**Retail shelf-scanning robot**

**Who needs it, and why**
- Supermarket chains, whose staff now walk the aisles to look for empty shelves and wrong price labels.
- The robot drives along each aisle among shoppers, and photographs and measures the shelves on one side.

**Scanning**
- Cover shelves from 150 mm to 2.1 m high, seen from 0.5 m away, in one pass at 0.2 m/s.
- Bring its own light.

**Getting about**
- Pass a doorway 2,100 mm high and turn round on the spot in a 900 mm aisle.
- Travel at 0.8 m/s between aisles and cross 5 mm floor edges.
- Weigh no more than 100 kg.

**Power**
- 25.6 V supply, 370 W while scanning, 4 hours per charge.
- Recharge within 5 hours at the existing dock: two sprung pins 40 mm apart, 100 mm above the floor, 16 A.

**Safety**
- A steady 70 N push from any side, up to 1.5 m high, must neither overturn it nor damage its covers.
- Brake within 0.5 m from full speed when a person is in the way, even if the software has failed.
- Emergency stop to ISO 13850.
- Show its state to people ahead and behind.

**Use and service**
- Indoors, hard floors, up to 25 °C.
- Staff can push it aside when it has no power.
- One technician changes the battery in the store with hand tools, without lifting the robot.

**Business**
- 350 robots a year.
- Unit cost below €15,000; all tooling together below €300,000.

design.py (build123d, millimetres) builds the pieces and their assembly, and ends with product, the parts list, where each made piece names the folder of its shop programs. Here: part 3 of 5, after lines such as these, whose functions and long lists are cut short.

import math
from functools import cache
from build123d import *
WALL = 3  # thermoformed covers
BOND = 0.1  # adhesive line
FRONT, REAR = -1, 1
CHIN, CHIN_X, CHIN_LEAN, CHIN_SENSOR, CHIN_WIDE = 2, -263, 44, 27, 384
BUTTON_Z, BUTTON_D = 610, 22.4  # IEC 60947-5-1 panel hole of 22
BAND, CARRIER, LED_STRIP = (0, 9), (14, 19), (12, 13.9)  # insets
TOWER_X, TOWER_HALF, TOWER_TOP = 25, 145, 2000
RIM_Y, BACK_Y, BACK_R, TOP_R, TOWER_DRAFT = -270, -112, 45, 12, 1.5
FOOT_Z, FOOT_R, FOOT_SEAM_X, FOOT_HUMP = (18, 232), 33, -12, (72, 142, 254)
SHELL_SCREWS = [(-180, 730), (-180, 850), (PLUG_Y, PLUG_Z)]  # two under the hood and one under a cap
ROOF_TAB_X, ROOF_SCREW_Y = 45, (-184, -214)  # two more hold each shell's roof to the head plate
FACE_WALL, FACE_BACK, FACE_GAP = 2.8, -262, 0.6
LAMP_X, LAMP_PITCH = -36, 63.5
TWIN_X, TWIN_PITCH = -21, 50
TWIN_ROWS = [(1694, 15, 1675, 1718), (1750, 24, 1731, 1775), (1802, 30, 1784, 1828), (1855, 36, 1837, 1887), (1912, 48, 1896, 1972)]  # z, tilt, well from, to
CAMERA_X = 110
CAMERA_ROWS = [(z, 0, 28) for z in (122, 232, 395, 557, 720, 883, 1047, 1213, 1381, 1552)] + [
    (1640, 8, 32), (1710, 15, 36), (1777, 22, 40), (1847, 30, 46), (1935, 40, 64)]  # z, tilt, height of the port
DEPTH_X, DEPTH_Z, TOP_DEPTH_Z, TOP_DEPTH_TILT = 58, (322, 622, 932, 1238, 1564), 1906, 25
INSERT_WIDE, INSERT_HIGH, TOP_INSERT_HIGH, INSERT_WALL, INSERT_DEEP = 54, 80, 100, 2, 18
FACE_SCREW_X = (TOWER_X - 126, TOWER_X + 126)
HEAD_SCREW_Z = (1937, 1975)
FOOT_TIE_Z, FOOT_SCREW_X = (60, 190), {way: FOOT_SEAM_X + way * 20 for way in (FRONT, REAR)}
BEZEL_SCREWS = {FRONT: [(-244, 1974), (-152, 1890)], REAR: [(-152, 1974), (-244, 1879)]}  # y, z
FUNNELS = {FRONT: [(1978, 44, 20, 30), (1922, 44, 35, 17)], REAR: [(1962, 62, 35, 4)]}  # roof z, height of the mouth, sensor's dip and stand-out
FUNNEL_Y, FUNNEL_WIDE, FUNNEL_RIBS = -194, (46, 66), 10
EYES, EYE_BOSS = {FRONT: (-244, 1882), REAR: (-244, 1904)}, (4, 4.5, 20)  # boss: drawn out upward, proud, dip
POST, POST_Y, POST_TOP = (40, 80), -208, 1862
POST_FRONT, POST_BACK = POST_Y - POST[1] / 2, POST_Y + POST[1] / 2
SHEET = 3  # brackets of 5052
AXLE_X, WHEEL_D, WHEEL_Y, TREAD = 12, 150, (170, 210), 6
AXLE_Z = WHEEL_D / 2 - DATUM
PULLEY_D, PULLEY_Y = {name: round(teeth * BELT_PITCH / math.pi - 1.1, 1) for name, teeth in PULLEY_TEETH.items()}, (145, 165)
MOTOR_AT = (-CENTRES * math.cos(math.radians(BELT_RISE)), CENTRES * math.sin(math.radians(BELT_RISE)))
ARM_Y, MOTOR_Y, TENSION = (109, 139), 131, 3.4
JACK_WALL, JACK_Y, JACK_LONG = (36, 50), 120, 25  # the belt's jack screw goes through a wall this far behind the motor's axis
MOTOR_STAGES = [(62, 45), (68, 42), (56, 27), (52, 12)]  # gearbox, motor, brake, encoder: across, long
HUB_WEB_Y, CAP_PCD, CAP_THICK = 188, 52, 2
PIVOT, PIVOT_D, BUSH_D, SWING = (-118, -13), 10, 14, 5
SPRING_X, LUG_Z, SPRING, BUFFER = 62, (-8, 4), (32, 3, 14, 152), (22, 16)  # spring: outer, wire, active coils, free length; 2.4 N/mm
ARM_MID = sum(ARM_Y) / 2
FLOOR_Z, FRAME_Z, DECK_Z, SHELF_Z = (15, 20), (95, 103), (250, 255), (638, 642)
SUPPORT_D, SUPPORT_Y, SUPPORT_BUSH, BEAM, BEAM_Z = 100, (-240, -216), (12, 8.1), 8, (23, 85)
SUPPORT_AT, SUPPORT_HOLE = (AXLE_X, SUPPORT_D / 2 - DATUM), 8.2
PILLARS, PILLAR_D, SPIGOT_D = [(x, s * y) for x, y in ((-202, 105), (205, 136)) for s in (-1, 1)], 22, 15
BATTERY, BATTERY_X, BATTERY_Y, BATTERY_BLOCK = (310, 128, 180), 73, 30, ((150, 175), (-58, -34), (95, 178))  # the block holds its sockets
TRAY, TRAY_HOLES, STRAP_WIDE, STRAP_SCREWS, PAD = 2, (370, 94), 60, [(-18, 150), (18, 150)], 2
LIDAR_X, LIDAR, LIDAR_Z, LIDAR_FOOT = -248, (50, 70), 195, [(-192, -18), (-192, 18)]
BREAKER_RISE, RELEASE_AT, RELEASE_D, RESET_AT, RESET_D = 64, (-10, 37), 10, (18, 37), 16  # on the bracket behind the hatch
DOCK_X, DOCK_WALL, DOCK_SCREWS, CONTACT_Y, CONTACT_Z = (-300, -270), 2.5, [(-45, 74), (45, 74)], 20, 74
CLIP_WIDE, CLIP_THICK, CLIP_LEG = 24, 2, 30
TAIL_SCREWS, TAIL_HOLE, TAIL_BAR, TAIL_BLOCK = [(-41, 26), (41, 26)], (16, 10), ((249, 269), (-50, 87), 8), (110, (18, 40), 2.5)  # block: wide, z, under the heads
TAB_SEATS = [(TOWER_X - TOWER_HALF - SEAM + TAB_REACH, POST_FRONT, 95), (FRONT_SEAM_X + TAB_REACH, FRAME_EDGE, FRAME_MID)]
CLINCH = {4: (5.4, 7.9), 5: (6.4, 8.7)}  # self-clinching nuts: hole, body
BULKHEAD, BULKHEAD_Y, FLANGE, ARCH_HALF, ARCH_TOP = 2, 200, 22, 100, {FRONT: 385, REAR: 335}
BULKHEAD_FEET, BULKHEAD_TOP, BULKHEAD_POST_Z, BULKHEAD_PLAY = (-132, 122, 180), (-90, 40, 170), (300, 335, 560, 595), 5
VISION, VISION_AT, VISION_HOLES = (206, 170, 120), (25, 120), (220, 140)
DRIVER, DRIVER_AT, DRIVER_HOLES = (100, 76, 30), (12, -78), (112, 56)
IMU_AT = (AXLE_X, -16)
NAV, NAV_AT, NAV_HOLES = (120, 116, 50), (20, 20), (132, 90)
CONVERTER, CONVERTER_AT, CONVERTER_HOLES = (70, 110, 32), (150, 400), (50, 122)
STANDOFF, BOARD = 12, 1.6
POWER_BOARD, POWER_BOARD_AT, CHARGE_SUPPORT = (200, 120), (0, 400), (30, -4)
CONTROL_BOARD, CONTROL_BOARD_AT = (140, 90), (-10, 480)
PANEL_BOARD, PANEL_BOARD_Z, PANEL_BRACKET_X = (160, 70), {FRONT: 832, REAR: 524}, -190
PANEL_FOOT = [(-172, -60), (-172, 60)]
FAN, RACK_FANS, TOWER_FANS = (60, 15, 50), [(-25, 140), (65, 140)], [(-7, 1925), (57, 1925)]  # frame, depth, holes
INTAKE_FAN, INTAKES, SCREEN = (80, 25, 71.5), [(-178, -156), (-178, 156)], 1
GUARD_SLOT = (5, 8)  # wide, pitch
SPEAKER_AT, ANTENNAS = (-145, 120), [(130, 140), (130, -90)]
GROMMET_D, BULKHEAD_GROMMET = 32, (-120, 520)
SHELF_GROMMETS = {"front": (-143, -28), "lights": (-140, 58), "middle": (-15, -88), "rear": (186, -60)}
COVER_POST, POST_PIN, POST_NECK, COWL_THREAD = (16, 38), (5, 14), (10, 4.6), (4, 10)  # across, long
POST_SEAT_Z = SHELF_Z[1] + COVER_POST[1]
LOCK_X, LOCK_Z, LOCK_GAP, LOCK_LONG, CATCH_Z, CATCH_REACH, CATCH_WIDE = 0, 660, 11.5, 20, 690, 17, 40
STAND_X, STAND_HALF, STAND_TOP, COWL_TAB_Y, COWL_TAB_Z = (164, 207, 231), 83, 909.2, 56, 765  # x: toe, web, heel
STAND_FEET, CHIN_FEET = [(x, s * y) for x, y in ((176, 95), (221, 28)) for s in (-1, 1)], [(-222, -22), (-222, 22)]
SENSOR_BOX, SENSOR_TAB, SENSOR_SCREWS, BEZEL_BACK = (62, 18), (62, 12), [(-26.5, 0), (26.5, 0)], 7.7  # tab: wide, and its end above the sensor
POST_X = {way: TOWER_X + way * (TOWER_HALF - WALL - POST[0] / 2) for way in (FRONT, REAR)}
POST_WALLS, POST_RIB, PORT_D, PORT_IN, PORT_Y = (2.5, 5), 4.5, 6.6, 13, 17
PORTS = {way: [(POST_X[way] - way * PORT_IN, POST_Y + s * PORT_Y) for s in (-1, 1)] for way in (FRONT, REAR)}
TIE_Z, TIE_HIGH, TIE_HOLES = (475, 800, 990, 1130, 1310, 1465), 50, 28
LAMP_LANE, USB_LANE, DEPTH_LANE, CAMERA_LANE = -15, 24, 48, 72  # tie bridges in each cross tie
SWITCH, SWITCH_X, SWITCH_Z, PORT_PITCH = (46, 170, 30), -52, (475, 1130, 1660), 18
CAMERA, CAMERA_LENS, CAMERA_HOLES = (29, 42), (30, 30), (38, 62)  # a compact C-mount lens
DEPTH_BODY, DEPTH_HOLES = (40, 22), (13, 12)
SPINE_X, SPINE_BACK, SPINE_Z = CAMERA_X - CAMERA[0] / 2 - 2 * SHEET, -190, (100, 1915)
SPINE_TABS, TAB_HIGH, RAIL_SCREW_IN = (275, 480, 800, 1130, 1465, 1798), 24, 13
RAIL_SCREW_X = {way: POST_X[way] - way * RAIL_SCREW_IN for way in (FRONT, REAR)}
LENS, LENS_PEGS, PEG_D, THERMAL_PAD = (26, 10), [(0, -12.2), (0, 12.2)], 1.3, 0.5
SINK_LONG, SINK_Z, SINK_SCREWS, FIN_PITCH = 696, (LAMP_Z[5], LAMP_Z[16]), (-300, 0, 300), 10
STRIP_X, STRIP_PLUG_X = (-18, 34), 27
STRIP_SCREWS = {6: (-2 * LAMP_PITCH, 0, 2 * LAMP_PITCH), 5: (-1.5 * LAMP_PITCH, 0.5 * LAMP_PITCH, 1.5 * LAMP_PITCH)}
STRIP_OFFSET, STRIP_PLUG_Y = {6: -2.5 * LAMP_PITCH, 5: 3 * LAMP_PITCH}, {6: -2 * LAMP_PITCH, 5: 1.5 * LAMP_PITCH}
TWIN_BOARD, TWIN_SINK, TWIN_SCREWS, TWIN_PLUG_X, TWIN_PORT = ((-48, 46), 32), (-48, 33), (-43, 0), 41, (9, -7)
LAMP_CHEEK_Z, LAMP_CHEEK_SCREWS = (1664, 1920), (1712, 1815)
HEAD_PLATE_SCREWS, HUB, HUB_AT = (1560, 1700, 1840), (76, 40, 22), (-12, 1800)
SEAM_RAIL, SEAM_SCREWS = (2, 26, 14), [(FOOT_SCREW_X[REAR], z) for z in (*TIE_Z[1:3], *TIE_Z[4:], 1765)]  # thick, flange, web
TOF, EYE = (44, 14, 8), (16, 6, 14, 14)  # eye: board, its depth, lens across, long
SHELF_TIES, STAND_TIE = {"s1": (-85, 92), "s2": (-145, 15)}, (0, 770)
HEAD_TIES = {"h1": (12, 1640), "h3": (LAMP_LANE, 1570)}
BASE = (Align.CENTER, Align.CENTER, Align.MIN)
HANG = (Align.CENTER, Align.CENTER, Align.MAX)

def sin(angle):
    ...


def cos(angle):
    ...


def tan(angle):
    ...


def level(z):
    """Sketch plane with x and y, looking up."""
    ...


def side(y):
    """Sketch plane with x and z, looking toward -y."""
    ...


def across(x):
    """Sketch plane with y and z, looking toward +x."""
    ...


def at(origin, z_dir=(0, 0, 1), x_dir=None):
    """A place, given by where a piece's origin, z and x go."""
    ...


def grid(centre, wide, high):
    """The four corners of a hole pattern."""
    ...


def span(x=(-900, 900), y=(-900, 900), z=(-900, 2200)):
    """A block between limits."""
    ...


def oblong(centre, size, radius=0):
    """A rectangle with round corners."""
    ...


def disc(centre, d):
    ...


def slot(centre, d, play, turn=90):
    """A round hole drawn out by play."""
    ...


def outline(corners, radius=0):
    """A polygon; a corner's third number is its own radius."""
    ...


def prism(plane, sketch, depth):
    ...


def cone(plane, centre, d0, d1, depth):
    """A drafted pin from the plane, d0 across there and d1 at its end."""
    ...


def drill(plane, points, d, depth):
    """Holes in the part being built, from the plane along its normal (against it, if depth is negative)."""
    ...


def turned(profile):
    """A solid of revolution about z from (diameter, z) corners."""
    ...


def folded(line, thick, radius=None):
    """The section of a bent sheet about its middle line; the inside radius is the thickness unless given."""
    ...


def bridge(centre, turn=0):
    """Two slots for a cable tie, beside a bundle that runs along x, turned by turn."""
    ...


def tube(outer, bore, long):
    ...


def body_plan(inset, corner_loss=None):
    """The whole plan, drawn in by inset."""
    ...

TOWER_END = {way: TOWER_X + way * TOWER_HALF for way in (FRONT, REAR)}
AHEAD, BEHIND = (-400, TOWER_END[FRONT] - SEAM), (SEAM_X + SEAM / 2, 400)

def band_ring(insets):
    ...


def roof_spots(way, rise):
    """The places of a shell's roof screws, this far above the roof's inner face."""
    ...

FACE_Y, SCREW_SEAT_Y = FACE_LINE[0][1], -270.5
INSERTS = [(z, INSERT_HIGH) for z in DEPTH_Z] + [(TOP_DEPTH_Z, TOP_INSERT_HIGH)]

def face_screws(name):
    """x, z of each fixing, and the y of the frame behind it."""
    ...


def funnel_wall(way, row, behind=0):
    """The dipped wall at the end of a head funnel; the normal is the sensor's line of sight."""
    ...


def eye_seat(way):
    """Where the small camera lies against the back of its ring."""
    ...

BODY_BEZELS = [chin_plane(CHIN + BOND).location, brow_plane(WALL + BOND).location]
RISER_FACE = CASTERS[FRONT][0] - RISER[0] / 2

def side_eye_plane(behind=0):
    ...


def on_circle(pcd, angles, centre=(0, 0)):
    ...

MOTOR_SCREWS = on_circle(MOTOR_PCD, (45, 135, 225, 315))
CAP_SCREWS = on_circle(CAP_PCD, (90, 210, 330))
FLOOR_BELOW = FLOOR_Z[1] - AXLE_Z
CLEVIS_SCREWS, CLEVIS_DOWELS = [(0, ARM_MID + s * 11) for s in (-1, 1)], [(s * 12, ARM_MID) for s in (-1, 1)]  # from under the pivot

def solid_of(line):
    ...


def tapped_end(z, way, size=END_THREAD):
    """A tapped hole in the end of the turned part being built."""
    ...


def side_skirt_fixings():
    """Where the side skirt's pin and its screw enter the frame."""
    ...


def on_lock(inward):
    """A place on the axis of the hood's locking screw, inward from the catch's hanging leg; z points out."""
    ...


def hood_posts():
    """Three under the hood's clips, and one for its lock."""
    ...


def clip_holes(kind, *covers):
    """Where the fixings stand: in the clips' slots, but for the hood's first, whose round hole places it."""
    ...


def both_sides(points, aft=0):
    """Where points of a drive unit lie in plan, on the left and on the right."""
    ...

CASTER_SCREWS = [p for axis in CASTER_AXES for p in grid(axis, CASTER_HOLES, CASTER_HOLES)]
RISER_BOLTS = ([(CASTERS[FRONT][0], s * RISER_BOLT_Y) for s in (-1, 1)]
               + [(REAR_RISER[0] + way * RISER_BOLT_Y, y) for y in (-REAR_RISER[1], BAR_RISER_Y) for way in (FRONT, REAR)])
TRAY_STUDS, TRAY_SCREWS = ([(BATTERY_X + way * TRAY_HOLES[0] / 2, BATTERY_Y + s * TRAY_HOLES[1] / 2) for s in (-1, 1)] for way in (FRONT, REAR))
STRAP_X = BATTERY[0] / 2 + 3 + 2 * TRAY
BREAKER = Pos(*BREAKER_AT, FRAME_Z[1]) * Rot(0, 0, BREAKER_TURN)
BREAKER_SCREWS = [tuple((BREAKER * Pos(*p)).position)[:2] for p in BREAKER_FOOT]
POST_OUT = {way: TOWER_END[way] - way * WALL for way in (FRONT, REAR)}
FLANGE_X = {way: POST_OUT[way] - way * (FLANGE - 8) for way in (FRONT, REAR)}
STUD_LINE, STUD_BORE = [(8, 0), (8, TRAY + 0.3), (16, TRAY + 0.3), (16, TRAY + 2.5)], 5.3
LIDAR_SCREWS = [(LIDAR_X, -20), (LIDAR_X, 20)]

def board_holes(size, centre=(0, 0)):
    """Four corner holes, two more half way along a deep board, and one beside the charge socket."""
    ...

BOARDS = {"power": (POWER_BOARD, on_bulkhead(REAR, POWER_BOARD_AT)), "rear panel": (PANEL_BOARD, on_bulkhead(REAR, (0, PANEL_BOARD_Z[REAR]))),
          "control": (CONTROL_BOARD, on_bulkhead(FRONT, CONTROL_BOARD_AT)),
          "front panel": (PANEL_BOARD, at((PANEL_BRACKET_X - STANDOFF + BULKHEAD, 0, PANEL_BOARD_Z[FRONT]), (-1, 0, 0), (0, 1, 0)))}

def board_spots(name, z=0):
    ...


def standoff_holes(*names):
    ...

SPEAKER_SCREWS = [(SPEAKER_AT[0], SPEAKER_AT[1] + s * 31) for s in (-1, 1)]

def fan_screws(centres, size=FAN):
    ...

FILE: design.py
def make_shelf():
    thick = SHELF_Z[1] - SHELF_Z[0]
    with BuildPart() as shelf:
        with BuildSketch():
            add(body_plan(42))
            add(oblong((TOWER_X, -220), (2 * TOWER_HALF + 2, 200), 6), mode=Mode.SUBTRACT)
            add([bridge(p) for p in SHELF_TIES.values()], mode=Mode.SUBTRACT)
        extrude(amount=thick, dir=(0, 0, 1))
        drill(level(0), RACK_FANS, FAN[0] - 4, thick)
        drill(level(0), SHELF_GROMMETS.values(), GROMMET_D, thick)
        drill(level(0), [(x, y) for x in FLANGE_X.values() for y in BULKHEAD_TOP], 5.8, thick)
        drill(level(0), hood_posts() + clip_holes("Foot clip", "Rear cowl"), 6.4, thick)
        drill(level(0), clip_holes("Top clip") + STAND_FEET + CHIN_FEET + grid(NAV_AT, *NAV_HOLES) + fan_screws(RACK_FANS) + PANEL_FOOT + SPEAKER_SCREWS, 4, thick)
    return shelf.part


NECK_Z = LOCK_Z - SHELF_Z[1] - POST_NECK[1] / 2
HOOD_POST_LINE = [(COVER_POST[0], 0), COVER_POST, (POST_PIN[0], COVER_POST[1]), (POST_PIN[0], COVER_POST[1] + POST_PIN[1] - 4), (2.5, COVER_POST[1] + POST_PIN[1])]


def make_hood_post():
    with BuildPart() as post:
        add(solid_of(HOOD_POST_LINE))
        add(Pos(0, 0, NECK_Z) * tube(COVER_POST[0] + 2, *POST_NECK), mode=Mode.SUBTRACT)
        tapped_end(0, 1)
    return post.part


def make_cowl_post():
    with BuildPart() as post:
        Cylinder(COVER_POST[0] / 2, COVER_POST[1], align=BASE)
        tapped_end(0, 1)
        tapped_end(COVER_POST[1], -1, COWL_THREAD)
    return post.part


def sensor_tab(place):
    """Two points (x, z) on the middle line of the tab behind a sensor's bezel: at the sensor, and at the tab's end."""
    return [(p.X, p.Z) for p in ((place * Pos(0, rise, -BEZEL_BACK - BULKHEAD / 2)).position for rise in (0, SENSOR_TAB[1]))]


def sensor_holes(place):
    """For the bezel's screws and the sensor's plug, in the bracket being built."""
    seat = Plane(place).offset(-BEZEL_BACK)
    drill(seat, SENSOR_SCREWS, 2.4, -BULKHEAD)
    extrude(seat * oblong((0, 0), (14, 9), 2), amount=-BULKHEAD, mode=Mode.SUBTRACT)


def make_chin_bracket():
    """Aims the floor sensor from the shelf; the hood lifts off over it."""
    ((x, z), tip), foot = sensor_tab(BODY_BEZELS[0]), SHELF_Z[1] + BULKHEAD / 2
    with BuildPart() as bracket:
        extrude(side(0) * folded([(CHIN_FEET[0][0] + 10, foot), (x + (z - foot) * tan(CHIN_LEAN), foot), tip], BULKHEAD), amount=SENSOR_TAB[0] / 2, both=True)
        drill(level(SHELF_Z[1]), CHIN_FEET, 4.3, BULKHEAD)
        sensor_holes(BODY_BEZELS[0])
    return bracket.part


def make_cowl_stand():
    """An upright channel on the shelf. It aims the rear sensor, holds the cowl's top, and bears the hood's tongue on two rests."""
    t, (toe, web, heel), ((x, z), tip) = BULKHEAD, STAND_X, sensor_tab(BODY_BEZELS[1])
    foot, top, half, knee = SHELF_Z[1] + t / 2, STAND_TOP - t / 2, STAND_HALF - 4 * t, z - (x - web) * (tip[1] - z) / (tip[0] - x)
    low, high, shelf = foot + 4 * t, top - 4 * t, COWL_TAB_Z - t / 2
    windows = [oblong((0, knee + 32), (SENSOR_TAB[0] + 6, 74), 1), *(oblong((s * COWL_TAB_Y, shelf + 12), (CLIP_WIDE + 6, 38), 1) for s in (-1, 1))]
    with BuildPart() as stand:
        extrude(side(0) * folded([(heel, foot), (web, foot), (web, top), (web - 24, top)], t), amount=half, both=True)
        add(prism(level(low), folded([(web - 8, -STAND_HALF), (web, -STAND_HALF), (web, STAND_HALF), (web - 8, STAND_HALF)], t), high - low))
        add([prism(across(web - t), opening, 2 * t) for opening in [*windows, bridge(STAND_TIE, 90)]], mode=Mode.SUBTRACT)
        extrude(side(0) * folded([(web, knee - 10), (web, knee), tip], t), amount=SENSOR_TAB[0] / 2, both=True)
        for s in (-1, 1):
            y = s * STAND_HALF
            extrude(side(y) * outline([(toe, low), (web - 8, low), (web - 8, high), (web - 18, high), (toe, low + 20)]), amount=t / 2, both=True)
            add(prism(across(toe), folded([(y, low), (y, foot), (y + s * 21, foot)], t), web - 8 - toe))
            extrude(side(s * COWL_TAB_Y) * folded([(web, shelf - 10), (web, shelf), (heel, shelf)], t), amount=CLIP_WIDE / 2, both=True)
        drill(level(SHELF_Z[1]), STAND_FEET, 4.5, t)
        drill(level(COWL_TAB_Z), clip_holes("Cowl clip", "Rear cowl"), CLINCH[4][0], -t)
        sensor_holes(BODY_BEZELS[1])
    return stand.part


def make_panel_bracket():
    t, top = BULKHEAD, PANEL_BOARD_Z[FRONT] + PANEL_BOARD[1] / 2 + 3
    with BuildPart() as bracket:
        extrude(side(0) * folded([(PANEL_BRACKET_X + 26, SHELF_Z[1] + t / 2), (PANEL_BRACKET_X + t / 2, SHELF_Z[1] + t / 2), (PANEL_BRACKET_X + t / 2, top)], t),
                amount=PANEL_BOARD[0] / 2 + 3, both=True)
        add(prism(across(PANEL_BRACKET_X), oblong((0, SHELF_Z[1] + 75), (100, 110), 15), t), mode=Mode.SUBTRACT)
        drill(across(PANEL_BRACKET_X), standoff_holes("front panel"), 4.2, t)
        drill(level(SHELF_Z[1]), PANEL_FOOT, 4.5, t)
    return bracket.part


# ================================================================ tower frame
def aimed(x, z, tilt, front_y, half):
    """The place of a camera that looks up by tilt through the face at height z, its lower edge at front_y."""
    y = front_y + half * sin(tilt)
    return at((x, y, z - (y - FACE_Y - 3) * tan(tilt)), (0, -cos(tilt), sin(tilt)))


CAMERAS = [aimed(CAMERA_X, z, tilt, FACE_BACK + 2, CAMERA_LENS[0] / 2) for z, tilt, _ in CAMERA_ROWS]
DEPTH_SENSORS = [aimed(DEPTH_X, z, TOP_DEPTH_TILT * (z == TOP_DEPTH_Z), FACE_Y + INSERT_DEEP + 1, DEPTH_BODY[0] / 2) for z, _ in INSERTS]
TWINS = [at((TWIN_X, FACE_BACK + 1 + LENS[0] / 2 * sin(tilt), z), (0, -cos(tilt), sin(tilt))) * Pos(0, 0, -LENS[1] - BOARD) for z, tilt, _, _ in TWIN_ROWS]
CAMERA_SCREWS = [c * at((SPINE_X - CAMERA_X, 0, -back), (-1, 0, 0)) for c in CAMERAS for back in CAMERA_HOLES]
DEPTH_SCREWS = [d * at((SPINE_X + SHEET - DEPTH_X, s * DEPTH_HOLES[0], -DEPTH_HOLES[1]), (1, 0, 0)) for d in DEPTH_SENSORS for s in (-1, 1)]
TWIN_SINKS = [t * Pos(0, 0, -THERMAL_PAD) for t in TWINS]
TWIN_END_SCREWS = [t * at((TWIN_SINK[0] - SHEET, s * TWIN_PORT[0], TWIN_PORT[1]), (-1, 0, 0)) for t in TWIN_SINKS for s in (-1, 1)]
POST_FACE_SCREWS = [(x, z) for name in ("upper", "lower", "rear foot") for x, z, _ in face_screws(name) if x in FACE_SCREW_X and z < POST_TOP]


def yz(places):
    return [(p.position.Y, p.position.Z) for p in places]


def tie_screws(heights, ways=(FRONT, REAR)):
    return [(POST_X[way], z + s * TIE_HOLES / 2) for z in heights for way in ways for s in (-1, 1)]


def post_section(way):
    """A 40 x 80 extrusion with thick ends and two ribs to tap, and two M8 ports."""
    with BuildSketch() as hollow:
        add(oblong((POST_X[way], POST_Y), [s - 2 * w for s, w in zip(POST, POST_WALLS)], 1.5))
        for x, y in PORTS[way]:
            add(oblong((x - way * 4, y), (21, 13), 6), mode=Mode.SUBTRACT)
        for y in {y for y, _ in SHELL_SCREWS}:
            add(oblong((POST_OUT[way], y), (2 * POST_RIB, 9), 1), mode=Mode.SUBTRACT)
    with BuildSketch() as section:
        add(oblong((POST_X[way], POST_Y), POST, 1))
        add([hollow.sketch, *(disc(p, PORT_D) for p in PORTS[way])], mode=Mode.SUBTRACT)
    return section.sketch


def tower_post(way):
    front, back, end_wall = side(POST_FRONT), side(POST_BACK), POST_WALLS[1]
    face = [(x, z) for x, z in [*POST_FACE_SCREWS, TAB_SEATS[0][::2]] if way * (x - TOWER_X) > 0]
    rail = SPINE_TABS if way == REAR else [*(z + up for z in SINK_Z for up in SINK_SCREWS), *LAMP_CHEEK_SCREWS]
    with BuildPart() as post:
        extrude(level(FLOOR_Z[1]) * post_section(way), amount=POST_TOP - FLOOR_Z[1])
        drill(level(FLOOR_Z[1]), PORTS[way], 8, 20)
        drill(level(POST_TOP), PORTS[way], 8, -20)
        drill(front, face + [(RAIL_SCREW_X[way], z) for z in rail], 4, -end_wall)
        drill(front, tie_screws(FOOT_TIE_Z, [way]), 5, -end_wall)
        drill(back, tie_screws(TIE_Z, [way]) + [(POST_X[way], z) for z in HEAD_PLATE_SCREWS if way == FRONT], 5, end_wall)
        drill(back, [(POST_X[way], z) for z in BULKHEAD_POST_Z], 5, end_wall)
        drill(across(POST_OUT[way]), SHELL_SCREWS, 4, -way * POST_RIB)
    return post.part

def make_front_post():
    return tower_post(FRONT)


def make_rear_post():
    return tower_post(REAR)


def switch_screws(z):
    return [(SWITCH_X, z + s * TIE_HOLES / 2) for s in (-1, 1)]


def make_cross_tie():
    with BuildPart() as tie:
        with BuildSketch():
            add(oblong((TOWER_X, 0), (POST_OUT[REAR] - POST_OUT[FRONT] - 4, TIE_HIGH), 4))
            for x in (SWITCH_X, LAMP_LANE, USB_LANE, DEPTH_LANE, CAMERA_LANE):
                add(bridge((x, 0), 90), mode=Mode.SUBTRACT)
        extrude(amount=SHEET)
        drill(level(0), tie_screws([0]), 5.5, SHEET)
        drill(level(0), switch_screws(0), 4.5, SHEET)
        drill(level(0), [(FACE_SCREW_X[1], 0)], 5, SHEET)
        drill(level(0), [(x, 0) for x in FOOT_SCREW_X.values()], CLINCH[4][0], SHEET)
    return tie.part


def make_foot_beam():
    """Joins the feet of the posts, and stands them on the support wheel."""
    (low, top), x0, x1, r = BEAM_Z, POST_OUT[FRONT] + 2, POST_OUT[REAR] - 2, FOOT_R - WALL - 2
    with BuildPart() as beam:
        extrude(outline([(x0, low, r), (x1, low, r), (x1, top), (x0, top)], 4), amount=BEAM)
        drill(level(0), tie_screws(FOOT_TIE_Z[:1]), 5.5, BEAM)
        drill(level(0), [SUPPORT_AT], SUPPORT_HOLE, BEAM)
        drill(level(0), [(x, FOOT_TIE_Z[0]) for x in FOOT_SCREW_X.values()], 4, BEAM)
    return beam.part


def make_seam_rail():
    """Backs the seam of the tower shells against a hand's push; its legs stand on the cross ties."""
    (t, flange, deep), (x, low), (_, top) = SEAM_RAIL, SEAM_SCREWS[0], SEAM_SCREWS[-1]
    web, foot, back = x + 8 + t / 2, POST_BACK + SHEET + t / 2, BACK_Y - WALL - 1 - t / 2
    with BuildPart() as rail:
        add(prism(level(low - 60), folded([(web, back - deep), (web, back), (web + flange, back)], t), top - low + 90))
        add([prism(level(z - TAB_HIGH / 2), folded([(x - 7, foot), (web, foot), (web, back - deep + 2)], t), TAB_HIGH) for _, z in SEAM_SCREWS])
        drill(side(POST_BACK + SHEET), SEAM_SCREWS, 5, -t)
    return rail.part


def rail_tab(way, x, z, high):
    """A tab from a plate at x, bent onto the front of a post."""
    y = POST_FRONT - SHEET / 2
    return prism(level(z - high / 2), folded([(x + SHEET / 2, y + 12), (x + SHEET / 2, y), (RAIL_SCREW_X[way] + way * 8, y)], SHEET), high)


def make_camera_spine():
    edge, plane = POST_FRONT + SHEET, across(SPINE_X)
    with BuildPart() as spine:
        with BuildSketch(plane):
            add(outline([(edge, SPINE_Z[0]), (SPINE_BACK, SPINE_Z[0]), (SPINE_BACK, SPINE_Z[1] - 45), (edge + 12, SPINE_Z[1]), (edge, SPINE_Z[1])], 3))
            add([oblong((edge, sensor.position.Z - 6 * (sensor is DEPTH_SENSORS[-1])), (26, 42), 4) for sensor in DEPTH_SENSORS])
        extrude(amount=SHEET)
        add([rail_tab(REAR, SPINE_X, z, TAB_HIGH) for z in SPINE_TABS])
        drill(plane, yz(CAMERA_SCREWS + DEPTH_SCREWS), 3.4, SHEET)
        drill(side(POST_FRONT), [(RAIL_SCREW_X[REAR], z) for z in SPINE_TABS], 4.8, SHEET)
    return spine.part


def make_camera_spacer():
    """Stands a camera off the spine, so that its lens and focus ring turn free; x runs back from the lens."""
    with BuildPart() as spacer:
        extrude(oblong((sum(CAMERA_HOLES) / 2, 0), (36, 22), 2), amount=SHEET)
        drill(level(0), [(back, 0) for back in CAMERA_HOLES], 3.4, SHEET)
    return spacer.part


def make_lamp_cheek():
    x, edge, (low, top) = TWIN_X + TWIN_SINK[0] - SHEET, POST_FRONT + SHEET, LAMP_CHEEK_Z
    with BuildPart() as cheek:
        add(prism(across(x), outline([(edge, low), (POST_Y, low), (POST_Y, top), (edge, top)], 3), SHEET))
        add([prism(across(x), oblong((y + 3, z), (19, 13), 4), SHEET) for y, z in yz(TWIN_END_SCREWS[::2])])
        add([rail_tab(FRONT, x, z, TAB_HIGH) for z in LAMP_CHEEK_SCREWS])
        drill(across(x), yz(TWIN_END_SCREWS), 4.5, SHEET)
        drill(side(POST_FRONT), [(RAIL_SCREW_X[FRONT], z) for z in LAMP_CHEEK_SCREWS], 4.8, SHEET)
    return cheek.part


def lamp_sink_section():
    """About the lamps' line: the board lies on y = 0, the ear on the post."""
    ear, step, fins = RAIL_SCREW_X[FRONT] - LAMP_X - 7, POST_X[FRONT] + POST[0] / 2 - LAMP_X + 2, []
    for x in range(15, -36, -FIN_PITCH):
        fins += [(x + 1.3, 5, 0.8), (x + 0.9, 26, 0.6), (x - 0.9, 26, 0.6), (x - 1.3, 5, 0.8)]
    return outline([(ear, 0), (20, 0), (20, 5), *fins, (step, 5), (step, SHEET), (ear, SHEET)], 0.5)


SINK_TAPS = [(0, STRIP_OFFSET[n] + z) for n in STRIP_SCREWS for z in STRIP_SCREWS[n]]


def thermal_pad(edge, holes):
    with BuildPart() as pad:
        extrude(edge, amount=THERMAL_PAD)
        drill(level(0), holes, 3.5, THERMAL_PAD)
    return pad.part


def make_long_thermal_pad():
    return thermal_pad(oblong((0, 0), (-2 * STRIP_X[0], SINK_LONG - 6), 2), SINK_TAPS)


def make_twin_thermal_pad():
    return thermal_pad(oblong((sum(TWIN_SINK) / 2, 0), (TWIN_SINK[1] - TWIN_SINK[0], 28), 2), [(x, 0) for x in TWIN_SCREWS])


def make_lamp_heat_sink():
    with BuildPart() as sink:
        extrude(lamp_sink_section(), amount=SINK_LONG / 2, both=True)
        drill(side(0), SINK_TAPS, 3, -5)
        drill(side(0), [(RAIL_SCREW_X[FRONT] - LAMP_X, z) for z in SINK_SCREWS], 4.8, -SHEET)
    return sink.part


def twin_sink_section():
    v, w = TWIN_PORT
    half = [(15, 0), (15, -22), (13, -22), (13, w - 4), (v - 2, w - 4), (v - 2, -22), (v - 4, -22), (v - 4, -5)]
    with BuildSketch() as section:
        add(outline(half + [(-a, b) for a, b in half[::-1]], 0.6))
        add([disc((s * v, w), 3.2) for s in (-1, 1)], mode=Mode.SUBTRACT)
    return section.sketch


def make_twin_heat_sink():
    with BuildPart() as sink:
        extrude(across(TWIN_SINK[0]) * twin_sink_section(), amount=TWIN_SINK[1] - TWIN_SINK[0])
        drill(across(TWIN_SINK[0]), [(s * TWIN_PORT[0], TWIN_PORT[1]) for s in (-1, 1)], 4, 10)
        drill(level(0), [(x, 0) for x in TWIN_SCREWS], 3, -5)
    return sink.part


def head_bracket(way):
    """Stands on a post inside the pod, and takes the bezel and the face's top screws."""
    face, web, low, edge = across(TOWER_END[way]), TOWER_END[way] - way * SHEET / 2, POST_TOP + 2 * SHEET, POST_FRONT - SHEET
    tab, top = HEAD_SCREW_Z[0] - TAB_HIGH / 2, HEAD_SCREW_Z[1] + 8
    with BuildPart() as bracket:
        add(prism(face, outline([(edge, low, 2), (-144, low, 6), (-144, top, 6), (edge, top)]), -way * SHEET))
        add(prism(side(POST_BACK - 8), folded([(web, low + 4), (web, POST_TOP + SHEET / 2), (web - way * 43, POST_TOP + SHEET / 2)], SHEET), POST[1] - 16))
        add(prism(level(tab), folded([(web, edge + 4), (web, edge - 1.5 * SHEET), (web - way * 26, edge - 1.5 * SHEET)], SHEET), top - tab))
        add(prism(face, oblong((FUNNEL_Y, 1928), (64, 92), 8), -way * SHEET), mode=Mode.SUBTRACT)
        drill(face, BEZEL_SCREWS[way], 3, -way * SHEET)
        add(prism(face, oblong((EYES[way][0] + 16, EYES[way][1] + 2), (36, 11), 4), -way * SHEET), mode=Mode.SUBTRACT)
        drill(level(POST_TOP), PORTS[way], 9, SHEET)
        drill(side(edge - SHEET), [(FACE_SCREW_X[way == REAR], z) for z in HEAD_SCREW_Z], CLINCH[4][0], SHEET)
    return bracket.part


def make_front_head_bracket():
    return head_bracket(FRONT)


def make_rear_head_bracket():
    return head_bracket(REAR)


HUB_SCREWS = [(HUB_AT[0] + s * 22, HUB_AT[1]) for s in (-1, 1)]


def fan_guards(centres):
    """Slots before each fan, too narrow for a finger."""
    with BuildSketch() as slots:
        for row in range(-3, 4):
            rise = row * GUARD_SLOT[1]
            with Locations(*[(x, y + rise) for x, y in centres]):
                SlotOverall(round(math.sqrt((FAN[0] - 4) ** 2 - 4 * rise**2)), GUARD_SLOT[0])
    return slots.sketch


def make_head_plate():
    """Carries the top switch, the hub and the fans; a tab lies under the sloping roof of each shell."""
    x0, low, reach = POST_OUT[FRONT] + 2, HEAD_PLATE_SCREWS[0] - 20, [POST_BACK + SHEET - y for y in ROOF_SCREW_Y]
    tab = folded([(-38, SHEET / 2), (-SHEET / 2, SHEET / 2), (-SHEET / 2, reach[-1] + 10)], SHEET)
    with BuildPart() as plate:
        with BuildSketch():
            add(outline([(x0, low), (30, low), (30, 1888), (92, 1888), (92, 1962), (-60, 1962), (-60, POST_TOP), (x0, POST_TOP)], 5))
            add([bridge(p, 90) for p in HEAD_TIES.values()] + [fan_guards(TOWER_FANS)], mode=Mode.SUBTRACT)
        extrude(amount=SHEET)
        for way in (FRONT, REAR):
            under_roof = Pos(TOWER_X, TOWER_TOP - WALL) * Rot(0, 0, -way * TOWER_DRAFT) * Pos(way * ROOF_TAB_X, 0)
            extrude(under_roof * (across(0) * tab), amount=16, both=True)
            drill(Plane(under_roof * side(0).location), [(0, z) for z in reach], CLINCH[4][0], SHEET)
        drill(level(0), [(POST_X[FRONT], z) for z in HEAD_PLATE_SCREWS], 5.5, SHEET)
        drill(level(0), switch_screws(SWITCH_Z[2]) + HUB_SCREWS, 4.5, SHEET)
        drill(level(0), fan_screws(TOWER_FANS) + SEAM_SCREWS[-1:], CLINCH[4][0], SHEET)
    return plate.part


# ================================================================ boards, bare
def bare_board(edge, holes, lamps=()):
    with BuildPart() as board:
        extrude(edge, amount=BOARD)
        drill(level(0), holes, 3.2, BOARD)
        for x, y in lamps:
            drill(level(0), [(x + u, y + v) for u, v in LENS_PEGS], PEG_D + 0.2, BOARD)
    return board.part


def lamp_rows(count):
    return [LAMP_PITCH * (k - (count - 1) / 2) for k in range(count)]


def lamp_strip(count):
    edge = oblong((sum(STRIP_X) / 2, 0), (STRIP_X[1] - STRIP_X[0], count * LAMP_PITCH - 8), 2)
    return bare_board(edge, [(0, y) for y in STRIP_SCREWS[count]], [(0, y) for y in lamp_rows(count)])


def make_long_lamp_board():
    return lamp_strip(6)


def make_short_lamp_board():
    return lamp_strip(5)


def make_twin_lamp_board():
    (x0, x1), high = TWIN_BOARD
    return bare_board(oblong(((x0 + x1) / 2, 0), (x1 - x0, high), 2), [(x, 0) for x in TWIN_SCREWS], [(s * TWIN_PITCH / 2, 0) for s in (-1, 1)])


def make_power_board():
    return bare_board(oblong((0, 0), POWER_BOARD, 3), board_holes(POWER_BOARD))


def make_control_board():
    return bare_board(oblong((0, 0), CONTROL_BOARD, 3), board_holes(CONTROL_BOARD))


def make_panel_light_board():
    return bare_board(oblong((0, 0), PANEL_BOARD, 3), board_holes(PANEL_BOARD))


# ================================================================ bought units, by their outsides unless they look out
def flanged_box(size, holes, hole_d, fins=0):
    """A case that stands on z = 0, with a mounting plate 2 thick."""
    with BuildPart() as case:
        extrude(oblong((0, 0), size[:2], 3), amount=size[2])
        extrude(oblong((0, 0), [max(s, h + 12) for s, h in zip(size, holes)], 3), amount=2)
        drill(level(0), grid((0, 0), *holes), hole_d, 2)
        if fins:
            with Locations((0, 0, size[2])):
                with GridLocations((size[0] - 8) / fins, 0, fins, 1):
                    Box((size[0] - 8) / fins * 0.6, size[1], size[2] / 5, align=HANG, mode=Mode.SUBTRACT)
    return case.part


def tapped_box(size, holes):
    """A case that stands on z = 0, with M4 holes in its back."""
    with BuildPart() as case:
        extrude(oblong((0, 0), size[:2], 2), amount=size[2])
        drill(level(0), holes, 4, 9)
    return case.part


def block(size, radius=2):
    return prism(level(0), oblong((0, 0), size[:2], radius), size[2])


def make_lidar():
    with BuildPart() as lidar:
        extrude(oblong((0, 0), (LIDAR[0], LIDAR[0]), 4), amount=35)
        add(solid_of([(47, 35), (43, 58), (43, LIDAR[1] - 2), (39, LIDAR[1])]))
        drill(level(0), [(0, y) for _, y in LIDAR_SCREWS], 3, 7)
    return lidar.part


def make_breaker():
    """The rocker looks along +x through its bracket; two M5 studs stand behind."""
    with BuildPart() as breaker:
        add(span((-SHEET - 36, -SHEET), (-24, 24), (-10, 10)))
        extrude(outline([(-SHEET, -12), (6, -12), (3, 0), (3, 12), (-SHEET, 12)]), amount=7, both=True)
        add([prism(across(-SHEET - 36), disc((y, 0), 5), -10) for y in (-14, 14)])
        drill(across(-SHEET), [(-19, 0), (19, 0)], 3, -7)
    return breaker.part


RELEASE_LONG, RESET_LONG = 36, 22


def make_release_knob():
    """The panel end of the brakes' pull cable; a quarter turn of the knob locks it pulled. z = 0 is the bracket's face."""
    return solid_of([(RELEASE_D, -RELEASE_LONG), (RELEASE_D, 0), (15, 0), (15, 3), (6, 3), (6, 12), (20, 14), (20, 19), (16, 21)])


def make_reset_button():
    return solid_of([(RESET_D, -RESET_LONG), (RESET_D, 0), (19, 0), (18, 2)])


def make_battery():
    with BuildPart() as battery:
        add([block(BATTERY, 6), span(*BATTERY_BLOCK)])
    return battery.part


def make_shelf_camera():
    """The lens ends at the origin and looks along z."""
    (body, long), (lens, reach) = CAMERA, CAMERA_LENS
    with BuildPart() as camera:
        add(turned([(0, -reach), (lens, -reach), (lens, 0), (lens - 4, 0), (lens - 10, -3), (0, -2)]))
        extrude(level(-reach) * oblong((0, 0), (body, body), 2), amount=-long)
        drill(across(-body / 2), [(0, -back) for back in CAMERA_HOLES], 3, 6.5)
    return camera.part


def make_depth_sensor():
    high, deep = DEPTH_BODY
    with BuildPart() as sensor:
        add(span((-25, SPINE_X - DEPTH_X), (-high / 2, high / 2), (-deep, 0)))
        drill(level(0), [(0, -6), (0, 6)], 9, -1.5)
        drill(across(SPINE_X - DEPTH_X), [(s * DEPTH_HOLES[0], -DEPTH_HOLES[1]) for s in (-1, 1)], 3, -6.5)
    return sensor.part


def make_tof_sensor():
    with BuildPart() as sensor:
        extrude(oblong((0, 0), TOF[:2], 2), amount=-TOF[2])
        drill(level(0), [(-6, 0), (6, 0)], 5.5, -1)
    return sensor.part


def make_head_camera():
    board, deep, lens, long = EYE
    with BuildPart() as camera:
        extrude(oblong((0, 0), (board, board), 2), amount=-deep)
        add(turned([(0, 0), (lens, 0), (lens, long - 4), (lens - 3, long - 4), (lens - 3, long), (7, long), (5, long - 1.5), (0, long - 1)]))
    return camera.part


def make_lamp_lens():
    d, high = LENS
    with BuildPart() as lens:
        add(turned([(0, 4), (d - 3, 4), (d - 3, 0), (d, 0), (d, high - 0.5), (d - 1, high), (0, high)]))
        add([cone(level(high), p, 9, 5, -1.2) for p in on_circle(12, (90, 210, 330))], mode=Mode.SUBTRACT)
        add([cone(level(0), p, PEG_D, PEG_D - 0.2, -1.2) for p in LENS_PEGS])
    return lens.part


def axial_fan(size, deep, holes):
    with BuildPart() as fan:
        extrude(oblong((0, 0), (size, size), 4), amount=deep)
        add(tube(size - 3, 26, deep), mode=Mode.SUBTRACT)
        with PolarLocations(size / 4 + 5.5, 7):
            with Locations(Pos(0, 0, deep / 2) * Rot(35, 0, 0)):
                Box(size / 2 - 13, size / 5, 1)
        drill(level(0), grid((0, 0), holes, holes), 4.5, deep)
    return fan.part


def make_fan():
    return axial_fan(*FAN)


def make_intake_fan():
    return axial_fan(*INTAKE_FAN)


def make_intake_screen():
    # The mesh is drawn as slots
    size, _, holes = INTAKE_FAN
    with BuildPart() as screen:
        extrude(oblong((0, 0), (size, size), 4), amount=SCREEN)
        for rise in range(-35, 36, 5):
            extrude(slot((0, rise), 4, round(math.sqrt((size - 8) ** 2 - 4 * rise**2)), 0), amount=SCREEN, mode=Mode.SUBTRACT)
        drill(level(0), grid((0, 0), holes, holes), 4.5, SCREEN)
    return screen.part


def make_speaker():
    with BuildPart() as speaker:
        add(turned([(0, 0), (50, 0), (50, 24), (44, 24), (14, 16), (0, 19)]))
        extrude(oblong((0, 0), (14, 74), 5), amount=2)
        drill(level(0), [(0, y - SPEAKER_AT[1]) for _, y in SPEAKER_SCREWS], 4.5, 2)
    return speaker.part


def make_antenna():
    return solid_of([(32, 0), (32, 10), (12, 16), (9, 110)])


def make_stop_button():
    """Collar, barrel and contact block; z = 0 is the cover's outer face."""
    return turned([(0, -38), (BUTTON_D - 0.4, -38), (BUTTON_D - 0.4, 0), (54, 0), (54, 2), (30, 2), (26, 7), (18, 7), (18, 3), (0, 3)])


def make_led_strip():
    with BuildPart() as strip:
        extrude(band_ring(LED_STRIP), amount=10, dir=(0, 0, 1))
        add(span((AHEAD[1] - 20, BEHIND[0] + 6), (-400, 0)), mode=Mode.SUBTRACT)
    return strip.part


def grommet(sheet):
    return turned([(GROMMET_D + more, z) for more, z in ((-5, -sheet - 3), (-1, -sheet - 3), (1.4, -sheet), (0, -sheet), (0, 0), (4, 0), (3, 2), (-3, 2), (-5, 1))])


def clinch_nut(d):
    hole, body = CLINCH[d]
    return turned([(d, -0.9), (hole, -0.9), (hole, 0), (body, 0), (body, 2), (d, 2)])


def clinch_stud(long):
    return solid_of([(4, 0), (4, long - 0.5), (3.1, long)])


HEADS = {"ISO7380": {3: (5.7, 1.65, 2), 4: (7.6, 2.2, 2.5), 5: (9.5, 2.75, 3), 6: (10.5, 3.3, 4), 8: (14, 4.4, 5)},
         "ISO4017": {5: (8, 3.5, 0), 8: (13, 5.3, 0)}, "TAPPING": {2.2: (4.2, 1.8, 1.5)}}  # across, high, socket
SIX_LOBE = ("M4x20", "M4x25", "M4x30")  # the sizes that show on the face


def screw(standard):
    kind, size = standard.split()
    d, long = (float(n) for n in size.lstrip("M").split("x"))
    across_head, high, socket = HEADS[kind][d]
    head = [(across_head, high * 0.15), (across_head * 0.85, high * 0.55), (across_head * 0.5, high)]
    with BuildPart() as bolt:
        add(solid_of([(d * 0.8, -long), (d, -long + d * 0.1), (d, 0)] + [(across_head, 0), *head] * bool(socket)))
        with BuildSketch(level(high)):
            RegularPolygon((socket or across_head) / 2, 6, major_radius=False)
            if size in SIX_LOBE:
                with PolarLocations(socket * 0.6, 6):
                    Circle(socket * 0.17)
        if socket:
            extrude(amount=-high * 0.6, mode=Mode.SUBTRACT)
        else:
            extrude(amount=-high)
    return bolt.part


# ================================================================ where everything goes
UP, DOWN, OUT, IN, FORE, AFT = (0, 0, 1), (0, 0, -1), (0, -1, 0), (0, 1, 0), (-1, 0, 0), (1, 0, 0)  # OUT is toward the shelves
ENDS = {"Front": FRONT, "Rear": REAR}
UNITS = {"left": at((AXLE_X, 0, AXLE_Z), OUT, (1, 0, 0)), "right": at((AXLE_X, 0, AXLE_Z), IN, (-1, 0, 0))}
CASTER_NAMES = ["front left", "front right", "rear left", "rear right"]
SPRINGS = {name: f"{name.title()} suspension spring" for name in UNITS}
FRAME_PLATES = {"Caster frame": (1, 2), "Left outrigger": (3,), "Right outrigger": (4,)}  # with their pillars
BANDS, CARRIERS = ([f"{end} {name}" for end in ("Front", "Side", "Rear")] for name in ("light band", "strip carrier"))
FLIP = Rot(180, 0, 0)
FOOT_TIE = f"Cross tie-{len(TIE_Z) + 1}"
LOCKED = ("M5", "M6", "M8")  # the screws of drive and frame
PATCHED = "M4x10"  # these also pass through ABS, which a liquid lock would crack
WASHERS, MOTOR_WASHER, SHELL_WASHER = {6: (24, 6.4, 2), 5: (20, 5.3, 2)}, (10, 5.3, 1), (12, 4.3, 1)
TIE_Y, STRIP_Y = POST_BACK + SHEET, POST_FRONT - SHEET - THERMAL_PAD
BATTERY_Z = FLOOR_Z[1] + TRAY
STRIPS = {n: [at((LAMP_X, STRIP_Y, z + STRIP_OFFSET[n]), OUT) for z in SINK_Z] for n in STRIP_OFFSET}
HEAD_TOFS = [funnel_wall(way, row, INSERT_WALL + BOND).location for way in (FRONT, REAR) for row in FUNNELS[way]]
TOFS = HEAD_TOFS + [place * Pos(0, 0, 0.5 - BOND) for place in BODY_BEZELS]
HEAD_CAMERAS = [at(eye_seat(way), (way, 0, 0)) for way in (FRONT, REAR)] + [side_eye_plane(2).location]
SHELL_SEATS = [seat for way in (FRONT, REAR) for seat in [at((TOWER_END[way], *p), (way, 0, 0)) for p in SHELL_SCREWS] + roof_spots(way, WALL)]
RELEASE, RESET = (BREAKER * at((0, *spot), AFT) for spot in (RELEASE_AT, RESET_AT))


def in_unit(name, place):
    """A place in a drive unit. The right unit is the left one's mirror image, so that both arms trail and load their wheels alike."""
    if name == "right":
        image = lambda v: Vector(-v.X, v.Y, v.Z)
        place = at(image(place.position), image(place.z_axis.direction), -image(place.x_axis.direction))
    return UNITS[name] * place


def in_units(*places):
    return [in_unit(name, place) for name in UNITS for place in places]


def flat(points, z, way=UP):
    """Places at plan points."""
    return [at((x, y, z), way) for x, y in points]


def upright(points, y, way=OUT):
    """Places at points (x, z) on the tower."""
    return [at((x, y, z), way) for x, z in points]


def on_support(y, way=OUT):
    """A place on the support wheel's axle."""
    return upright([SUPPORT_AT], y, way)


def on_rod(rise):
    """A place on the spring rod of a drive unit, above the floor plate."""
    return at((SPRING_X, FLOOR_BELOW + rise, ARM_MID), (0, 1, 0))


def leaving(body, origin, heading):
    """Where a line leaves a body, and the body's outward normal there."""
    return max(body.find_intersection_points(Axis(origin, heading)), key=lambda hit: hit[0].dot(Vector(heading)))

@cache
def fixings():
    """Every set of screws: its size, and the places of its heads."""
    b3, b4, b5, b6, b8 = (f"ISO7380 M{d}x" for d in (3, 4, 5, 6, 8))
    face = lambda back: upright([(x, z) for name in ("upper", "lower", "front foot", "rear foot") for x, z, y in face_screws(name)
                                 if y == back and (x, z) not in POST_FACE_SCREWS], SCREW_SEAT_Y)
    sets = {
        "clevises": (b6 + "16", flat(both_sides(CLEVIS_SCREWS, PIVOT[0]), FLOOR_Z[0], DOWN)),
        "spring rods": (b6 + "16", flat(both_sides([(SPRING_X, ARM_MID)]), FLOOR_Z[0], DOWN)),
        "risers": ("ISO4017 M8x90", flat(RISER_BOLTS, FLOOR_Z[0], DOWN)),
        "casters": (b6 + "10", flat(CASTER_SCREWS, FRAME_Z[0] - 3, DOWN)),
        "tray studs": (b5 + "10", flat(TRAY_STUDS, FLOOR_Z[1] + STUD_LINE[-1][1])),
        "tray": (b5 + "16", flat(TRAY_SCREWS, BATTERY_Z + TAIL_BAR[2])),
        "strap": (b4 + "6", [at((BATTERY_X + s * STRAP_X, BATTERY_Y + y, BATTERY_Z + z), (s, 0, 0)) for s in (-1, 1) for y, z in STRAP_SCREWS]),
        "lidar": (b3 + "8", flat(LIDAR_SCREWS, LIDAR_Z - SHEET, DOWN)),
        "lidar bracket": (b4 + "10", flat(LIDAR_FOOT, FRAME_Z[1] + SHEET)),
        "breaker": (b3 + "8", [BREAKER * at((0, y, BREAKER_RISE), (1, 0, 0)) for y in (-19, 19)]),
        "breaker bracket": (b4 + "10", flat(BREAKER_SCREWS, FRAME_Z[1] + SHEET)),
        "dock": (b4 + "10", [at((RISER_FACE - DOCK_WALL, *p), (-1, 0, 0)) for p in DOCK_SCREWS]),
        "deck": (b6 + "35", flat(PILLARS, DECK_Z[1])),
        "posts": (b8 + "20", flat(PORTS[FRONT] + PORTS[REAR], FLOOR_Z[0], DOWN)),
        "head brackets": (b8 + "20", flat(PORTS[FRONT] + PORTS[REAR], POST_TOP + SHEET)),
        "cross ties": (b5 + "10", upright(tie_screws(TIE_Z) + [(POST_X[FRONT], z) for z in HEAD_PLATE_SCREWS], TIE_Y, IN)),
        "foot tie": (b5 + "10", upright(tie_screws(FOOT_TIE_Z[1:]), POST_FRONT - SHEET)),
        "foot beam": (b5 + "16", upright(tie_screws(FOOT_TIE_Z[:1]), POST_FRONT - BEAM)),
        "support wheel": (b8 + "55", on_support(SUPPORT_Y[1], IN)),
        "switches": (b4 + "10", upright([p for z in SWITCH_Z for p in switch_screws(z)], POST_BACK)),
        "hub": (b4 + "10", upright(HUB_SCREWS, TIE_Y, IN)),
        "tower fans": (b4 + "20", upright(fan_screws(TOWER_FANS), TIE_Y + FAN[1], IN)),
        "depth sensors": (b3 + "8", DEPTH_SCREWS),
        "cameras": (b3 + "10", CAMERA_SCREWS),
        "spine": (b4 + "10", upright([(RAIL_SCREW_X[REAR], z) for z in SPINE_TABS], POST_FRONT - SHEET)),
        "lamp sinks": (b4 + "10", upright([(RAIL_SCREW_X[FRONT], z + up) for z in SINK_Z for up in SINK_SCREWS], POST_FRONT - SHEET)),
        "lamp boards": (b3 + "8", [place * Pos(0, y, BOARD) for n in STRIPS for place in STRIPS[n] for y in STRIP_SCREWS[n]]),
        "twin sinks": (b4 + "10", TWIN_END_SCREWS),
        "lamp cheek": (b4 + "10", upright([(RAIL_SCREW_X[FRONT], z) for z in LAMP_CHEEK_SCREWS], POST_FRONT - SHEET)),
        "bulkhead feet": (b5 + "8", flat([(x, y) for x in FLANGE_X.values() for y in BULKHEAD_FEET], DECK_Z[1] + BULKHEAD + MOTOR_WASHER[2])),
        "bulkhead posts": (b5 + "10", upright([(x, z) for x in POST_X.values() for z in BULKHEAD_POST_Z], POST_BACK + BULKHEAD + MOTOR_WASHER[2], IN)),
        "intake fans": (b4 + "30", flat(fan_screws(INTAKES, INTAKE_FAN), DECK_Z[1] + SCREEN + INTAKE_FAN[1])),
        "converter": (b5 + "10", [at((POST_OUT[FRONT] - 2, *p), (-1, 0, 0)) for p in grid(CONVERTER_AT, *CONVERTER_HOLES)]),
        "vision computer": (b5 + "8", flat(grid(VISION_AT, *VISION_HOLES), DECK_Z[1] + 2)),
        "motor driver": (b4 + "6", flat(grid(DRIVER_AT, *DRIVER_HOLES), DECK_Z[1] + 2)),
        "inertial sensor": (b3 + "6", flat([(IMU_AT[0] + s * 18, IMU_AT[1]) for s in (-1, 1)], DECK_Z[1] + 2)),
        "shelf": (b5 + "10", flat([(x, y) for x in FLANGE_X.values() for y in BULKHEAD_TOP], SHELF_Z[1])),
        "shelf units": (b4 + "6", flat(grid(NAV_AT, *NAV_HOLES) + SPEAKER_SCREWS + PANEL_FOOT, SHELF_Z[1] + 2)),
        "rack fans": (b4 + "20", flat(fan_screws(RACK_FANS), SHELF_Z[1] + FAN[1])),
        "shells": (b4 + "10", [seat * Pos(0, 0, SHELL_WASHER[2]) for seat in SHELL_SEATS]),
        "bezels": (b3 + "6", [at((TOWER_END[way] + way * INSERT_WALL, *p), (way, 0, 0)) for way in (FRONT, REAR) for p in BEZEL_SCREWS[way]]),
        "face": (b4 + "30", upright(POST_FACE_SCREWS, SCREW_SEAT_Y)),
        "face foot": (b4 + "25", face(POST_FRONT - SHEET) + face(POST_FRONT - BEAM)), "face top": (b4 + "20", face(POST_FRONT - 3 * SHEET)),
        "seam rail": (b4 + "8", upright(SEAM_SCREWS, TIE_Y + SEAM_RAIL[0], IN)),
        "inserts": ("TAPPING 2.2x6.5", upright([(DEPTH_X, z + s * (high / 2 - 1)) for z, high in INSERTS for s in (-1, 1)], FACE_Y + 0.8)),
        "front skirt": (b4 + "10", [at(seat, way) * Pos(0, 0, CLIP_THICK) for seat, way in zip(TAB_SEATS, (OUT, IN))]),
        "side skirt": (b4 + "10", [side_skirt_fixings()[1] * Pos(0, 0, CLIP_THICK)]),
        "rear skirt": (b4 + "10", [at((TAIL_BAR[0][1] + TAIL_BLOCK[2], *p), AFT) for p in TAIL_SCREWS]),
        "cover posts": (b6 + "16", flat(hood_posts() + clip_holes("Foot clip", "Rear cowl"), SHELF_Z[0], DOWN)),
        "cowl": (b4 + "10", flat(clip_holes("Foot clip", "Rear cowl"), POST_SEAT_Z + CLIP_THICK) + flat(clip_holes("Cowl clip", "Rear cowl"), COWL_TAB_Z + CLIP_THICK)),
        "stand toes": (b4 + "6", flat(STAND_FEET[:2], SHELF_Z[1] + BULKHEAD)),
        "stand heel": (b4 + "6", flat(STAND_FEET[2:], SHELF_Z[1] + BULKHEAD)),
        "chin bracket": (b4 + "6", flat(CHIN_FEET, SHELF_Z[1] + BULKHEAD)),
        "covers": (b4 + "6", flat(clip_holes("Top clip"), SHELF_Z[1] + CLIP_THICK)),
    }
    sets |= {f"{name} board": (b3 + "8", board_spots(name, BOARD)) for name in BOARDS}
    sets |= {f"{name} bezel": ("TAPPING 2.2x6.5", [place * Pos(*p, -BEZEL_BACK - BULKHEAD) * FLIP for p in SENSOR_SCREWS]) for name, place in zip(("chin", "brow"), BODY_BEZELS)}
    sets |= {f"twin {k}": (b3 + "6", [place * Pos(x, 0, BOARD) for x in TWIN_SCREWS]) for k, place in enumerate(TWINS, 1)}
    sets |= {f"pillar {k}": (b6 + "20", flat([spot], FRAME_Z[0], DOWN)) for k, spot in enumerate(PILLARS, 1)}
    drive = {"gearmotor": ("ISO4017 M5x16", [Pos(*MOTOR_AT) * Pos(*p, ARM_Y[1] + MOTOR_WASHER[2]) for p in MOTOR_SCREWS]),
             "jack": (f"ISO4017 M5x{JACK_LONG}", [Pos(*MOTOR_AT) * at((MOTOR_STAGES[0][0] / 2 + JACK_LONG, 0, JACK_Y), (1, 0, 0))]),
             "cap": (b4 + "10", [Pos(*p, ARM_Y[0] - CAP_THICK) * FLIP for p in CAP_SCREWS]),
             "bearings": (b6 + "10", [Pos(0, 0, ARM_Y[0] - WASHERS[6][2]) * FLIP]),
             "wheel": (b6 + "10", [Pos(0, 0, HUB_WEB_Y + WASHERS[6][2])]),
             "pulley": (b5 + "10", [Pos(*MOTOR_AT, PULLEY_Y[1] + WASHERS[5][2])])}
    sets |= {f"{name} {what}": (standard, [in_unit(name, head) for head in heads]) for name in UNITS for what, (standard, heads) in drive.items()}
    return sets


def screw_name(standard):
    kind, size = standard.split()
    lock = " with nylon patch" if size == PATCHED else " with thread lock" * size.startswith(LOCKED)
    return {"ISO7380": "Button screw ", "ISO4017": "Hex screw ", "TAPPING": "Tapping screw "}[kind] + size + lock


@cache
def clinch_nuts(d):
    """The self-clinching nuts of one size: the copy that each is pressed into, and its place."""
    if d == 5:
        rows = [(f"{end} bulkhead-1", flat([(FLANGE_X[way], y) for y in BULKHEAD_TOP], SHELF_Z[0] - BULKHEAD, DOWN)) for end, way in ENDS.items()]
        rows += [("Front bulkhead-1", [at((POST_OUT[FRONT] + BULKHEAD, *p), AFT) for p in grid(CONVERTER_AT, *CONVERTER_HOLES)])]
    else:
        rows = [("Battery tray-1", [head * Pos(0, 0, -2 * TRAY) * FLIP for head in fixings()["strap"][1]]),
                ("Head plate-1", upright(fan_screws(TOWER_FANS) + SEAM_SCREWS[-1:], POST_BACK)
                 + [spot * FLIP for way in (FRONT, REAR) for spot in roof_spots(way, -SHEET)])]
        rows += [(f"Cross tie-{TIE_Z.index(z) + 1}", upright([(x, z)], POST_BACK)) for x, z in SEAM_SCREWS[:-1]]
        rows += [(FOOT_TIE, upright([(x, FOOT_TIE_Z[1]) for x in FOOT_SCREW_X.values()], POST_FRONT, IN))]
        rows += [("Cowl stand-1", flat(clip_holes("Cowl clip", "Rear cowl"), COWL_TAB_Z - BULKHEAD, DOWN)), ("Hood catch-1", [on_lock(0) * FLIP])]
        rows += [(f"{end} head bracket-1", upright([(x, z) for z in HEAD_SCREW_Z], POST_FRONT - 2 * SHEET, IN)) for end, x in zip(ENDS, FACE_SCREW_X)]
    return [(copy, place) for copy, places in rows for place in places]
